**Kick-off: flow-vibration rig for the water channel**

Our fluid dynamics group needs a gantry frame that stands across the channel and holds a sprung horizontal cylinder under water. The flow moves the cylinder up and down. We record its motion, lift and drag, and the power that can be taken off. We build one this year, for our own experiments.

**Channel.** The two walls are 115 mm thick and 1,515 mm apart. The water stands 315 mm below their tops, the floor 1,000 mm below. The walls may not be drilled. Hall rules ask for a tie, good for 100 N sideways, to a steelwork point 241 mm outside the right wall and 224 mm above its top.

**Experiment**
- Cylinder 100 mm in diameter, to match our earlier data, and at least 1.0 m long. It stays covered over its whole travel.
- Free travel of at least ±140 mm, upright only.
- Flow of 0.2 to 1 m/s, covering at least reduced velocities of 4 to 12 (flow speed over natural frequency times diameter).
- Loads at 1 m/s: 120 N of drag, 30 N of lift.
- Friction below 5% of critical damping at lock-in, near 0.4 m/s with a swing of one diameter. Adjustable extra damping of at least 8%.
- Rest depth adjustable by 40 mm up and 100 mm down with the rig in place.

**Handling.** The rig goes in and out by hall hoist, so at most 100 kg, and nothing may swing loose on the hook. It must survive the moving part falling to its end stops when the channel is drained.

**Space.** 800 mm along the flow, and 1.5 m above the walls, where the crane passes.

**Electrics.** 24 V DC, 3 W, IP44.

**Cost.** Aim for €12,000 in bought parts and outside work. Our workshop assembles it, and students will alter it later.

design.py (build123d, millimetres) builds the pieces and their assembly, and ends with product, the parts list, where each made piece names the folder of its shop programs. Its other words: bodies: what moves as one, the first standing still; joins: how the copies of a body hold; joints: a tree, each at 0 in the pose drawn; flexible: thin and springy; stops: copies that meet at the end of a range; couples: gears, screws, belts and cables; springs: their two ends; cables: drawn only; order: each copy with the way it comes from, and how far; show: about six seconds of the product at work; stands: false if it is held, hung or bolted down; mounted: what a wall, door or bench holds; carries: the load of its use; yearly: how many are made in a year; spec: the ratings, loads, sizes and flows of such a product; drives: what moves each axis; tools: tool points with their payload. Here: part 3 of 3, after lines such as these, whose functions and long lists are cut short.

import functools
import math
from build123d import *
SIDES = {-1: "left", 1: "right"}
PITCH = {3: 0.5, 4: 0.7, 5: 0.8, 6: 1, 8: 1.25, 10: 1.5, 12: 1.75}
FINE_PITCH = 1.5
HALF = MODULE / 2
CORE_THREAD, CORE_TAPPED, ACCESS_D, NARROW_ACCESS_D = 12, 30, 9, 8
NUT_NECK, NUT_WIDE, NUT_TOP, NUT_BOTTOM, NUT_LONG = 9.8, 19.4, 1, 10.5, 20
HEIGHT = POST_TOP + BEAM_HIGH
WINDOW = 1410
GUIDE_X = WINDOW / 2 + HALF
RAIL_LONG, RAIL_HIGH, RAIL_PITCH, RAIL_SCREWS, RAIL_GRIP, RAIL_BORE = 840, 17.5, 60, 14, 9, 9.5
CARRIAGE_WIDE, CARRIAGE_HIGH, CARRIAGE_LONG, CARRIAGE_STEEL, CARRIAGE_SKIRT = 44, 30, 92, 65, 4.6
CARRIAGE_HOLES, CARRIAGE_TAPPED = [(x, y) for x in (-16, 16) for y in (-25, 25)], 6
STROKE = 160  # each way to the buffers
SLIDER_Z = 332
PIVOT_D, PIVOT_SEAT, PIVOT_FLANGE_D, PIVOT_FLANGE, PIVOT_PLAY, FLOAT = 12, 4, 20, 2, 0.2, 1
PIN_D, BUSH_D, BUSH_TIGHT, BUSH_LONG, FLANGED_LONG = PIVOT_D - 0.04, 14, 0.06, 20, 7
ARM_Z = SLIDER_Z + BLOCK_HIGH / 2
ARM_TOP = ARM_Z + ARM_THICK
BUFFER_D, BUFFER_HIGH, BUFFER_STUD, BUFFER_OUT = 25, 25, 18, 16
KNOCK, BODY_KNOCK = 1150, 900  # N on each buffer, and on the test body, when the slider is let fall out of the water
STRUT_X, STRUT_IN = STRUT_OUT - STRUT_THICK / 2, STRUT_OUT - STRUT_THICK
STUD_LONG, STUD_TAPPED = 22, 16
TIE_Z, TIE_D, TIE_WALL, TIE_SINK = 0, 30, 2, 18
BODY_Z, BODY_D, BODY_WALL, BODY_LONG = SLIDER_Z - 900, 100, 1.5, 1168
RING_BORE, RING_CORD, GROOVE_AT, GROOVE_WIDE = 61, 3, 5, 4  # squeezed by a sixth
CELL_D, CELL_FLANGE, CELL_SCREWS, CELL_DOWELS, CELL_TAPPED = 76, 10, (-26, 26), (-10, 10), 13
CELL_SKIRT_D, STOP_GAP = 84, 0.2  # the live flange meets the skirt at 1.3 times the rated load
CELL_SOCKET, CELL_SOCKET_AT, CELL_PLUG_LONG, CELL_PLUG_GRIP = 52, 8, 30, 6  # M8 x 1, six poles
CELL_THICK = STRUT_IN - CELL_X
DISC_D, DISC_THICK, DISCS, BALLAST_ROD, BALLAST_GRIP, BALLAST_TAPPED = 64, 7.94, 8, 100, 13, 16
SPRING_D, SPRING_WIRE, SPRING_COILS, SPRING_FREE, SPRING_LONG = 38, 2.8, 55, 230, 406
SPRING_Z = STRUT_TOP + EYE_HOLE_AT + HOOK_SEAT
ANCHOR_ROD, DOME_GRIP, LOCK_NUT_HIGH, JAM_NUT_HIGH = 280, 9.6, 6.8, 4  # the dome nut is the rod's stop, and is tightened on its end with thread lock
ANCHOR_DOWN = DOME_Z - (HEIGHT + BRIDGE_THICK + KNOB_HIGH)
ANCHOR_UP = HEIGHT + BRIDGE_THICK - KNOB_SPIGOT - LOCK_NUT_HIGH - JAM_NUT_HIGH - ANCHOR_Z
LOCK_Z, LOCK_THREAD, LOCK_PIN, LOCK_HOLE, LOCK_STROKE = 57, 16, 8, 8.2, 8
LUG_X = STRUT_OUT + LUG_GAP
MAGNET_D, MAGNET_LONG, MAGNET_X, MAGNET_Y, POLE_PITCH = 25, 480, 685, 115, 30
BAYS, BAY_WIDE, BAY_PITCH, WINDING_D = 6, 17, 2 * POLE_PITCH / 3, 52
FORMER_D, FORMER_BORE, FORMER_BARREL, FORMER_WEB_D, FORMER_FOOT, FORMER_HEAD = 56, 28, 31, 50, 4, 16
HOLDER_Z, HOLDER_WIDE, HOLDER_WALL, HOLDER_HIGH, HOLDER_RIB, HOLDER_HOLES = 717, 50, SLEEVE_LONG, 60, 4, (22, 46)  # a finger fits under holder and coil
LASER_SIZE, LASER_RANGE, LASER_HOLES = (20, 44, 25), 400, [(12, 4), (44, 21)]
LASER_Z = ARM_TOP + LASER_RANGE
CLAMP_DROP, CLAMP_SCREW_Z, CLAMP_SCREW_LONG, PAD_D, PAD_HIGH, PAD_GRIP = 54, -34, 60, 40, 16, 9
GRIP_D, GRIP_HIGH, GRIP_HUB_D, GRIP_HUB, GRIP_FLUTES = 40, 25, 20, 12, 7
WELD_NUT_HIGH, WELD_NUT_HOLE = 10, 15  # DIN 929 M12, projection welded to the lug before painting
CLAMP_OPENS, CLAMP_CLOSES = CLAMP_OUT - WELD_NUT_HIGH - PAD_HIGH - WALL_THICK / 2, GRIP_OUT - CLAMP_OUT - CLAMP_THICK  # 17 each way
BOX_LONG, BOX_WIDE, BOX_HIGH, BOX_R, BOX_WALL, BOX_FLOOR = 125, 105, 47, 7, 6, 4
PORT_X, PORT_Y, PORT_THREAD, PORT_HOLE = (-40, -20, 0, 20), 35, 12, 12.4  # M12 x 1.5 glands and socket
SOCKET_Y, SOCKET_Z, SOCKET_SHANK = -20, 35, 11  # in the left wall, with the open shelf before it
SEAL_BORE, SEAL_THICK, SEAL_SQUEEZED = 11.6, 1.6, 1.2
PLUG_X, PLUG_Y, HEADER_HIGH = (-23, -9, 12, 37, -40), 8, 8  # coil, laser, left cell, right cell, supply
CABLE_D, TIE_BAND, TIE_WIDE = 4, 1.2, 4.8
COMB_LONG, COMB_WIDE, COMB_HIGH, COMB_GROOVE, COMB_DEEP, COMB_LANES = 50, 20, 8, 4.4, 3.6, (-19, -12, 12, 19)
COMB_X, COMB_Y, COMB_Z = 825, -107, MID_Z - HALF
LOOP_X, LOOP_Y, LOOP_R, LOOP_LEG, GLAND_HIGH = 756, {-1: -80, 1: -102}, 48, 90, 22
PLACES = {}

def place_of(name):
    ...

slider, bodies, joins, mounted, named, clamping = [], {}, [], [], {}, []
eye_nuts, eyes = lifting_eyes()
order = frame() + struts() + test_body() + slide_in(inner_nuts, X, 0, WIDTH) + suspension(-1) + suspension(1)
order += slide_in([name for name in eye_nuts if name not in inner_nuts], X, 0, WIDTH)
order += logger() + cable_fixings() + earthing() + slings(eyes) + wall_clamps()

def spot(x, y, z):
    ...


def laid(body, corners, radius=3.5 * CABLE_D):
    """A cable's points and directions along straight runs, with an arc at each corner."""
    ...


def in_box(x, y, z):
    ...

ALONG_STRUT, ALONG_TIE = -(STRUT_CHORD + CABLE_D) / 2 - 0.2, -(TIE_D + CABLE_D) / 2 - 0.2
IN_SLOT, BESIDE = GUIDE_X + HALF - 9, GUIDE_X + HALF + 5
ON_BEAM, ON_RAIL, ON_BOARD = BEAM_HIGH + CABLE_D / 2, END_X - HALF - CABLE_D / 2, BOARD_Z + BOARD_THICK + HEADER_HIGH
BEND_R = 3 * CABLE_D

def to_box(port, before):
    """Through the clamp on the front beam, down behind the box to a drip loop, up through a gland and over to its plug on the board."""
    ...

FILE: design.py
def cell_cable(s, port):
    """Up the strut's trailing edge (the left one then along the tie beam and up the right strut), over to the arm and through the loop."""
    x, z, y = s * (STRUT_IN - CELL_SOCKET_AT), BODY_Z + CELL_SOCKET + CELL_PLUG_LONG - CELL_PLUG_GRIP, ALONG_STRUT
    way = [(x, 0, z), (x, 0, z + 12), (x, y - 2, z + 38), (s * STRUT_X, y, z + 68)]
    if s < 0:
        y -= CABLE_D + 0.4
        way += [(-STRUT_X, ALONG_STRUT, TIE_Z), (35 - STRUT_X, ALONG_STRUT, TIE_Z), (60 - STRUT_X, ALONG_TIE, TIE_Z),
                (STRUT_X - 60, ALONG_TIE, TIE_Z), (STRUT_X - 35, y, TIE_Z), (STRUT_X, y, TIE_Z)]
    arch, lane, mouth = ARM_TOP + 40 + 7 * s, {-1: COMB_LANES[3], 1: COMB_LANES[2]}[s], ARM_Z - GLAND_HIGH
    way += [(STRUT_X, y, arch), (STRUT_X + 40, LOOP_Y[s], arch), (LOOP_X, LOOP_Y[s], arch), (LOOP_X, LOOP_Y[s], mouth)]
    bottom, up, down, top = mouth - LOOP_LEG - LOOP_R, COMB_Y + lane, COMB_Y - lane, COMB_Z + COMB_WIDE + lane
    loop = [way[-1], (LOOP_X, LOOP_Y[s], bottom), (ON_RAIL, up, bottom), (ON_RAIL, up, bottom + LOOP_R + 5)]
    x = COMB_X + COMB_LANES[port]
    fixed = [(ON_RAIL, up, COMB_Z - COMB_WIDE / 2), (ON_RAIL, up, top), (ON_RAIL, down, top), (ON_RAIL, down, 200), (x, down, 140), (x, down, ON_BEAM)]
    return laid("slider", way) + laid("slider", loop, LOOP_R)[1:-1] + to_box(port, fixed)


def down_the_guide(port, y, turn_z, before):
    """Down the outer slot of the right upright, out above the cross member, and forward."""
    return to_box(port, [*before, (IN_SLOT, y, 195), (BESIDE, y, 160), (BESIDE, y, turn_z), (COMB_X + COMB_LANES[port], -110, ON_BEAM)])


WINDING_Z = HOLDER_Z - FORMER_HEAD - BAY_WIDE / 2
LASER_X, LASER_TOP = WINDOW / 2 + LASER_SIZE[0] / 2, LASER_Z + LASER_SIZE[2]
CABLES = [
    down_the_guide(0, 2.5, ON_BEAM, [(MAGNET_X + WINDING_D / 2, MAGNET_Y, WINDING_Z), (BESIDE + 15, MAGNET_Y, WINDING_Z),
                                     (BESIDE + 15, 2.5, WINDING_Z), (IN_SLOT, 2.5, WINDING_Z - 30)]),
    down_the_guide(1, -2.5, 125, [(LASER_X, -60, LASER_TOP), (LASER_X, -60, LASER_TOP + 25), (BESIDE + 5, -60, LASER_TOP + 25),
                                  (BESIDE + 5, -2.5, LASER_TOP - 10), (IN_SLOT, -2.5, LASER_TOP - 50)]),
    cell_cable(-1, 2),
    cell_cable(1, 3),
    laid("frame", [in_box(SOCKET_SHANK - SEAL_SQUEEZED - BOX_LONG / 2, SOCKET_Y, SOCKET_Z), in_box(PLUG_X[-1], SOCKET_Y, SOCKET_Z),
                   in_box(PLUG_X[-1], PLUG_Y, SOCKET_Z), in_box(PLUG_X[-1], PLUG_Y, ON_BOARD)], BEND_R),
]


# ---------------------------------------------------------------- product
def made(folder, material, finish):
    return {"folder": folder, "material": material, "finish": finish}


def bought(name, material, finish, grams, threads=()):
    return {"bought": name, "material": material, "finish": finish, "grams": grams, "threads": list(threads)}


def thread(d, start, end, male=False, pitch=None):
    return {"male": male, "d": d, "pitch": pitch or PITCH[d], "from": list(start), "to": list(end)}


PROFILE, PLATE, STAINLESS, STEEL, ACETAL = "aluminium 6063-T6", "aluminium 6061-T6", "stainless steel 304", "mild steel S235", "acetal (POM)"
SILVER, BLACK, PRIMER = "anodised aluminium", "black anodised", "#7a5a48 paint"
MADE = {
    (PROFILE, SILVER): ["Long beam", "Shelf beam", "End member", "Corner post", "Inner post", "Cross member", "Guide upright", "Shelf rail", "Rung",
                        "Lock lug", "Sensor bracket", "Stay cleat"],
    (PLATE, SILVER): ["Slot strip", "Limit block", "Strut", "Tie beam", "Tie plug", "Cylinder", "Bridge", "Cable clamp",
                      "Upper block", "Torque bar", "Cylinder collar", "Cylinder cap"],
    (PLATE, BLACK): ["Slider block", "Striker", "Magnet arm"],
    (STAINLESS, "stainless steel"): ["Ballast disc"],
    ("stainless spring steel 301", "stainless steel"): ["Spring"],
    ("stainless steel 303", "stainless steel"): ["Spring eye", "Pivot pin"],
    (ACETAL, "white plastic"): ["Coil former"],
    ("brass C360", "nickel"): ["Setting nut"],
    ("acrylic", "clear"): ["End plate"],
    (STEEL, PRIMER): ["Wall clamp", "Mirrored wall clamp"],
    (STEEL, "dark grey paint"): ["Stay"],
    ("ASA", "#8fd0b8 plastic"): ["Box"],
    ("ASA", "white plastic"): ["Lid", "Coil holder"],
    ("foam", "black rubber"): ["Gasket"],
    ("FR4", "green"): ["Board"],
}
STANDARD = {
    "Anchor rod": f"ROD M8x{ANCHOR_ROD}", "Stud": f"ROD M8x{STUD_LONG}", "Ballast rod": f"ROD M10x{BALLAST_ROD}",
    "Lock nut M6": "ISO7040 M6", "Dome nut": "DIN1587 M8",
    "Board screw": "TAPPING 2.9x9.5", "Lid screw": "TAPPING 2.9x13",
    **{piece: piece.replace(kind, norm) for piece in PLACES
       for kind, norm in (("Screw M", "ISO4762 M"), ("Button screw M", "ISO7380 M"), ("Countersunk screw M", "ISO10642 M"),
                          ("Nut M", "ISO4032 M"), ("Thin nut M", "ISO4035 M")) if piece.startswith(kind)},
}
PLUNGER = "index plunger GN 607.1 M16x1.5, pin 8, with rest position"
LOCK_TURNS = ANCHOR_UP / PITCH[8] * 360

joints = [{"name": "heave", "type": "slide", "on": "frame", "moves": "slider", "at": spot(WINDOW / 2 - RAIL_HIGH / 2, 0, SLIDER_Z), "axis": [0, 0, 1],
           "range": [-STROKE, STROKE], "holds_by": "load"}]
stops, couples, springs = [], [], []
for s, side in SIDES.items():
    rod, _, jam_nut, dome = bodies[f"{side} anchor"]
    setting, lock = bodies[f"{side} setting nut"][0], bodies[f"{side} lock nut"][0]
    at = spot(s * STRUT_X, 0, HEIGHT)
    joints += [
        # The rod has no key: the hooked spring keeps it from turning, to within a sixth of a turn
        {"name": f"{side} rest depth", "type": "slide", "on": "frame", "moves": f"{side} anchor", "at": at, "axis": [0, 0, 1],
         "range": [-ANCHOR_DOWN, ANCHOR_UP], "after": {f"{side} lock nut": -LOCK_TURNS}, "holds_by": [lock, setting]},
        {"name": f"{side} setting nut", "type": "hinge", "on": "frame", "moves": f"{side} setting nut", "at": at, "axis": [0, 0, 1],
         "range": [-LOCK_TURNS, ANCHOR_DOWN / PITCH[8] * 360], "after": {f"{side} lock nut": -LOCK_TURNS}},
        # The range is that at the depth as drawn; on a lowered rod the nut runs further up by as much
        {"name": f"{side} lock nut", "type": "screw", "on": f"{side} anchor", "moves": f"{side} lock nut", "at": at, "axis": [0, 0, 1],
         "pitch": PITCH[8], "range": [-LOCK_TURNS, 0]},
        # The pin finds its hole at heave 0; it is sprung in, and a quarter turn of the knob keeps it out
        {"name": f"{side} lifting lock", "type": "slide", "on": "frame", "moves": f"{side} lock pin", "at": spot(s * LUG_X, 0, LOCK_Z),
         "axis": [-s, 0, 0], "range": [0, LOCK_STROKE], "holds_by": named[f"{side} plunger"]},
    ]
    stops += [{"joint": "heave", "at": end, "between": [named[f"{side} arm"], buffer]} for end, buffer in zip((-STROKE, STROKE), named[f"{side} buffers"])]
    stops += [{"joint": f"{side} rest depth", "at": -ANCHOR_DOWN, "between": [dome, setting]},
              {"joint": f"{side} rest depth", "at": ANCHOR_UP, "between": [lock, setting]},
              {"joint": f"{side} lock nut", "at": -LOCK_TURNS, "between": [lock, jam_nut]}]
    couples.append({"follows": f"{side} rest depth", "drive": f"{side} setting nut", "ratio": -PITCH[8] / 360, "between": [rod, setting]})
    springs.append({"copy": named[f"{side} spring"], "from": [f"{side} anchor", spot(s * STRUT_X, 0, SPRING_Z + SPRING_LONG)],
                    "to": ["slider", spot(s * STRUT_X, 0, SPRING_Z)]})
    for name in (f"{side} front clamp", f"{side} rear clamp"):
        (screw, pad), (clamp, nut) = bodies[name], named[name]
        ends = [-CLAMP_OPENS / PITCH[12] * 360, CLAMP_CLOSES / PITCH[12] * 360]
        joints.append({"name": name, "type": "screw", "on": "frame", "moves": name, "at": spot(*place_of(nut).position), "axis": [-s, 0, 0],
                       "pitch": PITCH[12], "range": ends, "holds_by": [screw, nut]})
        stops += [{"joint": name, "at": ends[0], "between": [pad, nut]}, {"joint": name, "at": ends[1], "between": [screw, clamp]}]

product = {
    "name": "Heave rig over a water channel",
    "yearly": 1,
    "pieces": {
        **{piece: made(piece.lower().replace(" ", "_"), *kind) for kind, pieces in MADE.items() for piece in pieces},
        **{piece: {"bought": name, "material": STAINLESS, "finish": "stainless steel"} for piece, name in STANDARD.items()},
        "O-ring": {"bought": f"ORING {RING_BORE}x{RING_CORD}", "material": "rubber NBR"},
        "Gland": {"bought": "GLAND M12"},
        "Gusset": bought("die-cast gusset bracket 45 x 45 for slot 10", "aluminium A380", "aluminium", 60),
        "Gusset cap": bought("clip-on cover cap for gusset bracket 45 x 45", "PA6", "black plastic", 6),
        "Slot nut": bought("slot nut M8 for slot 10", STAINLESS, "stainless steel", 19, [thread(8, (0, 0, -NUT_TOP), (0, 0, -NUT_BOTTOM))]),
        "Central bolt": bought("central bolt M12x30 for slot 10", "steel", "zinc steel", 33, [thread(CORE_THREAD, (0, 0, -6), (0, 0, -30), True)]),
        "Rail": bought(f"linear guide rail HGR20 x {RAIL_LONG}", "hardened steel", "steel", 1850),
        "Circlip": {**bought("circlip DIN 471 14x1", "stainless spring steel 301", "stainless steel", 0.6), "flexible": True},
        "Rail cap": bought("rail hole cap C5", ACETAL, "grey plastic", 0.3),
        "Carriage": bought("linear guide ball carriage HGH20HA, no preload, non-contact shields", "hardened steel", "steel", 390,
                           [thread(5, (x, y, CARRIAGE_HIGH), (x, y, CARRIAGE_HIGH - CARRIAGE_TAPPED)) for x, y in CARRIAGE_HOLES]),
        "Flanged bush": bought(f"polymer plain bearing {PIVOT_D} x {BUSH_D} x {FLANGED_LONG} with flange", ACETAL, "grey plastic", 0.7),
        "Plain bush": bought(f"polymer plain bearing {PIVOT_D} x {BUSH_D} x {BUSH_LONG}", ACETAL, "grey plastic", 0.9),
        "Buffer": bought("rubber buffer 25 x 25 with stud M6 x 18", "rubber NR", "black rubber", 25, [thread(6, (0, 0, 0), (0, 0, -BUFFER_STUD), True)]),
        "Dowel": bought("pull dowel ISO 8733 6 x 28", STAINLESS, "stainless steel", 5),
        # Load cells are ordered with these flanges, and magnet rods with this pole pitch: neither is a stock size
        "Load cell": bought("two-axis load cell 250 N with overload stop to 2.5 kN, 350 ohm bridges, 5 V, M8 socket, IP68", STAINLESS, "stainless steel", 750,
                            [*(thread(8, (x, 0, CELL_THICK), (x, 0, CELL_THICK - CELL_TAPPED)) for x in CELL_SCREWS),
                             thread(8, *((x, 0, CELL_THICK - CELL_SOCKET_AT) for x in (CELL_SOCKET, CELL_SKIRT_D / 2)), True, 1)]),
        "Cell plug": bought("M8 plug, 6 poles, IP68, on a screened high-flex lead", "TPU", "black plastic", 8,
                            [thread(8, (0, 0, 0), (0, 0, -CELL_PLUG_GRIP), pitch=1)]),
        "Plunger body": bought(PLUNGER, STAINLESS, "stainless steel", 40, [thread(LOCK_THREAD, (0, 0, 0), (0, 0, -12), True, FINE_PITCH)]),
        "Plunger pin": bought(PLUNGER, STAINLESS, "black plastic", 25),
        "Magnet rod": bought(f"magnet rod {MAGNET_D} x {MAGNET_LONG}, NdFeB in a stainless tube, pole pitch {POLE_PITCH}", STAINLESS, "stainless steel", 1740,
                             [thread(8, (0, 0, 0), (0, 0, 15))]),
        "Winding": bought("enamelled copper wire 0.71 mm, 6 x 250 turns, three phases of 2.8 ohm, wrapped in grey tape", "copper", "light grey plastic", 680),

        "Laser sensor": bought("laser distance sensor 400 +-200 mm, 24 V 1 W, output 0 to 5 V", "aluminium", "black paint", 35),
        "Clamp screw": bought(f"star grip screw {GRIP_D}, M12 x {CLAMP_SCREW_LONG}", STAINLESS, "black plastic", 90,
                              [thread(12, (0, 0, 0), (0, 0, -CLAMP_SCREW_LONG), True)]),
        "Weld nut": bought("weld nut DIN 929 M12", STEEL, PRIMER, 16, [thread(12, (0, 0, 0), (0, 0, WELD_NUT_HIGH))]),
        "Earth terminal": bought("earthing terminal M8 for slot 10", STAINLESS, "stainless steel", 18, [thread(8, (0, 0, 0), (0, 0, -11), True)]),
        "Clamp pad": bought("swivel thrust pad 40 with rubber face, M12", "steel", "black paint", 70,
                            [thread(12, (0, 0, PAD_HIGH), (0, 0, PAD_HIGH - PAD_GRIP - 3))]),
        "Supply socket": bought("M12 panel connector, 5 poles, 24 V 4 A, IP67, with potted leads", "brass", "nickel", 18,
                                [thread(PORT_THREAD, (0, 0, 0), (0, 0, -SOCKET_SHANK), True, FINE_PITCH)]),
        "Gland nut": bought("gland lock nut M12x1.5", "brass", "nickel", 2, [thread(PORT_THREAD, (0, 0, 0), (0, 0, 2.8), pitch=FINE_PITCH)]),
        "Port seal": bought("sealing washer for M12 glands", "rubber CR", "black rubber", 0.2),
        "Sleeve": bought("spacer sleeve 8.4 x 15 x 8", STAINLESS, "stainless steel", 8),
        "Strut cable tie": {**bought("cable tie 4.8 x 160", "PA6", "white plastic", 1), "flexible": True},
        "Twin cable tie": {**bought("cable tie 4.8 x 180", "PA6", "white plastic", 1), "flexible": True},
        "Beam cable tie": {**bought("cable tie 4.8 x 200", "PA6", "white plastic", 1), "flexible": True},
        "Slot clip": bought("cable clip for slot 10", "PA6", "grey plastic", 0.5),
        "Lifting eye": bought("swivel lifting eye bolt M8, 300 kg", "steel", "zinc steel", 60, [thread(8, (0, 0, 0), (0, 0, -13), True)]),
        "Hanging sling": bought("webbing sling 1 t x 0.5 m", "fabric", "#9a78b8 fabric", 150),
        "Draped sling": bought("webbing sling 1 t x 2 m", "fabric", "#74407f fabric", 500),
        "Rear sling": bought("webbing sling 1 t x 1.5 m", "fabric", "#74407f fabric", 380),
        "Green sling": bought("webbing sling 2 t x 2 m", "fabric", "#1f6a35 fabric", 800),
    },
    "bodies": {"frame": named["bottom"], "slider": slider, **bodies},
    "joins": joins,
    "joints": joints,
    "drives": [],  # the flow moves the slider; the rig has no motor
    "stops": stops,
    "couples": couples,
    "springs": springs,
    # 24 V, 0.08 A: from the cabinet through the supply socket to J1, fuse F1 and diode D1; it feeds the converter and the laser sensor.
    # 5 V, 0.15 A: from the converter U6 to the controller, the amplifiers, the RS-485 driver and the four bridges.
    # Coil, three phases, to 11 V and 1 A: first cable, J2, rectifier D2 to D5, D7 and D8, reservoir C10 and surge diode D6; input A5.
    # Q1 chops the load resistor R9 and so adds up to 10% of critical damping; at full stroke the coil takes 5 W.
    # The guides add about 3% at lock-in (0.4 m/s, a swing of one diameter), and more in faster flow.
    # Laser sensor: second cable, J3, input A4.
    # Left and right load cell: M8 plugs, third and fourth cable, J4 and J5, amplifiers U1 to U4, inputs A0 to A3.
    # Supply socket: fifth cable, J1 (24 V, 0 V, RS-485 A and B, screen). The rig has no drive; the stop button is the channel pump's.
    # J1 to J5 take coded terminal plugs, which go on and off the bare cores inside the box: no plug has to pass a gland.
    "cables": [{"d": CABLE_D, "finish": "grey rubber", "through": way} for way in CABLES],
    "order": order,
    "show": [
        {"move": {"left lock nut": -2880, "right lock nut": -2880}, "seconds": 0.4},
        {"move": {"left setting nut": -2880, "right setting nut": -2880, "heave": 10}, "seconds": 0.8},
        *[{"move": {"heave": peak}, "seconds": 0.77} for peak in (-50, 110, -130, 150, -130, 150)],
        {"move": {"heave": 0}, "seconds": 0.5},
        {"move": {"left lifting lock": LOCK_STROKE, "right lifting lock": LOCK_STROKE}, "seconds": 0.3},
        {"move": {name: -1440 for name in bodies if name.endswith("clamp")}, "seconds": 0.4},
    ],
    "tools": [{"on": "Cylinder-1", "at": spot(0, 0, BODY_Z), "payload_kg": 3}],  # no payload, but the flow's lift of 30 N at 1 m/s
    "carries": [{"on": ["Cylinder-1"], "newtons": 120, "way": [0, -1, 0]}],  # the drag at 1 m/s
    "stands": False,
    # The bottom beams lie on the walls too, the clamps grip these by their pads, and the stay's foot is bolted to the hall
    "mounted": mounted,
    "spec": {
        "grams": 89000,
        "volts": 24, "watts": 3, "ip": 44,
        "loads": [{"on": named[f"{side} arm"], "newtons": KNOCK, "way": [0, 0, 1], "at": spot(s * GUIDE_X, HALF + BUFFER_OUT, ARM_Z)}
                  for s, side in SIDES.items()] + [{"on": "Cylinder-1", "newtons": BODY_KNOCK, "way": [0, 0, -1], "at": spot(0, 0, BODY_Z)}],
    },
}
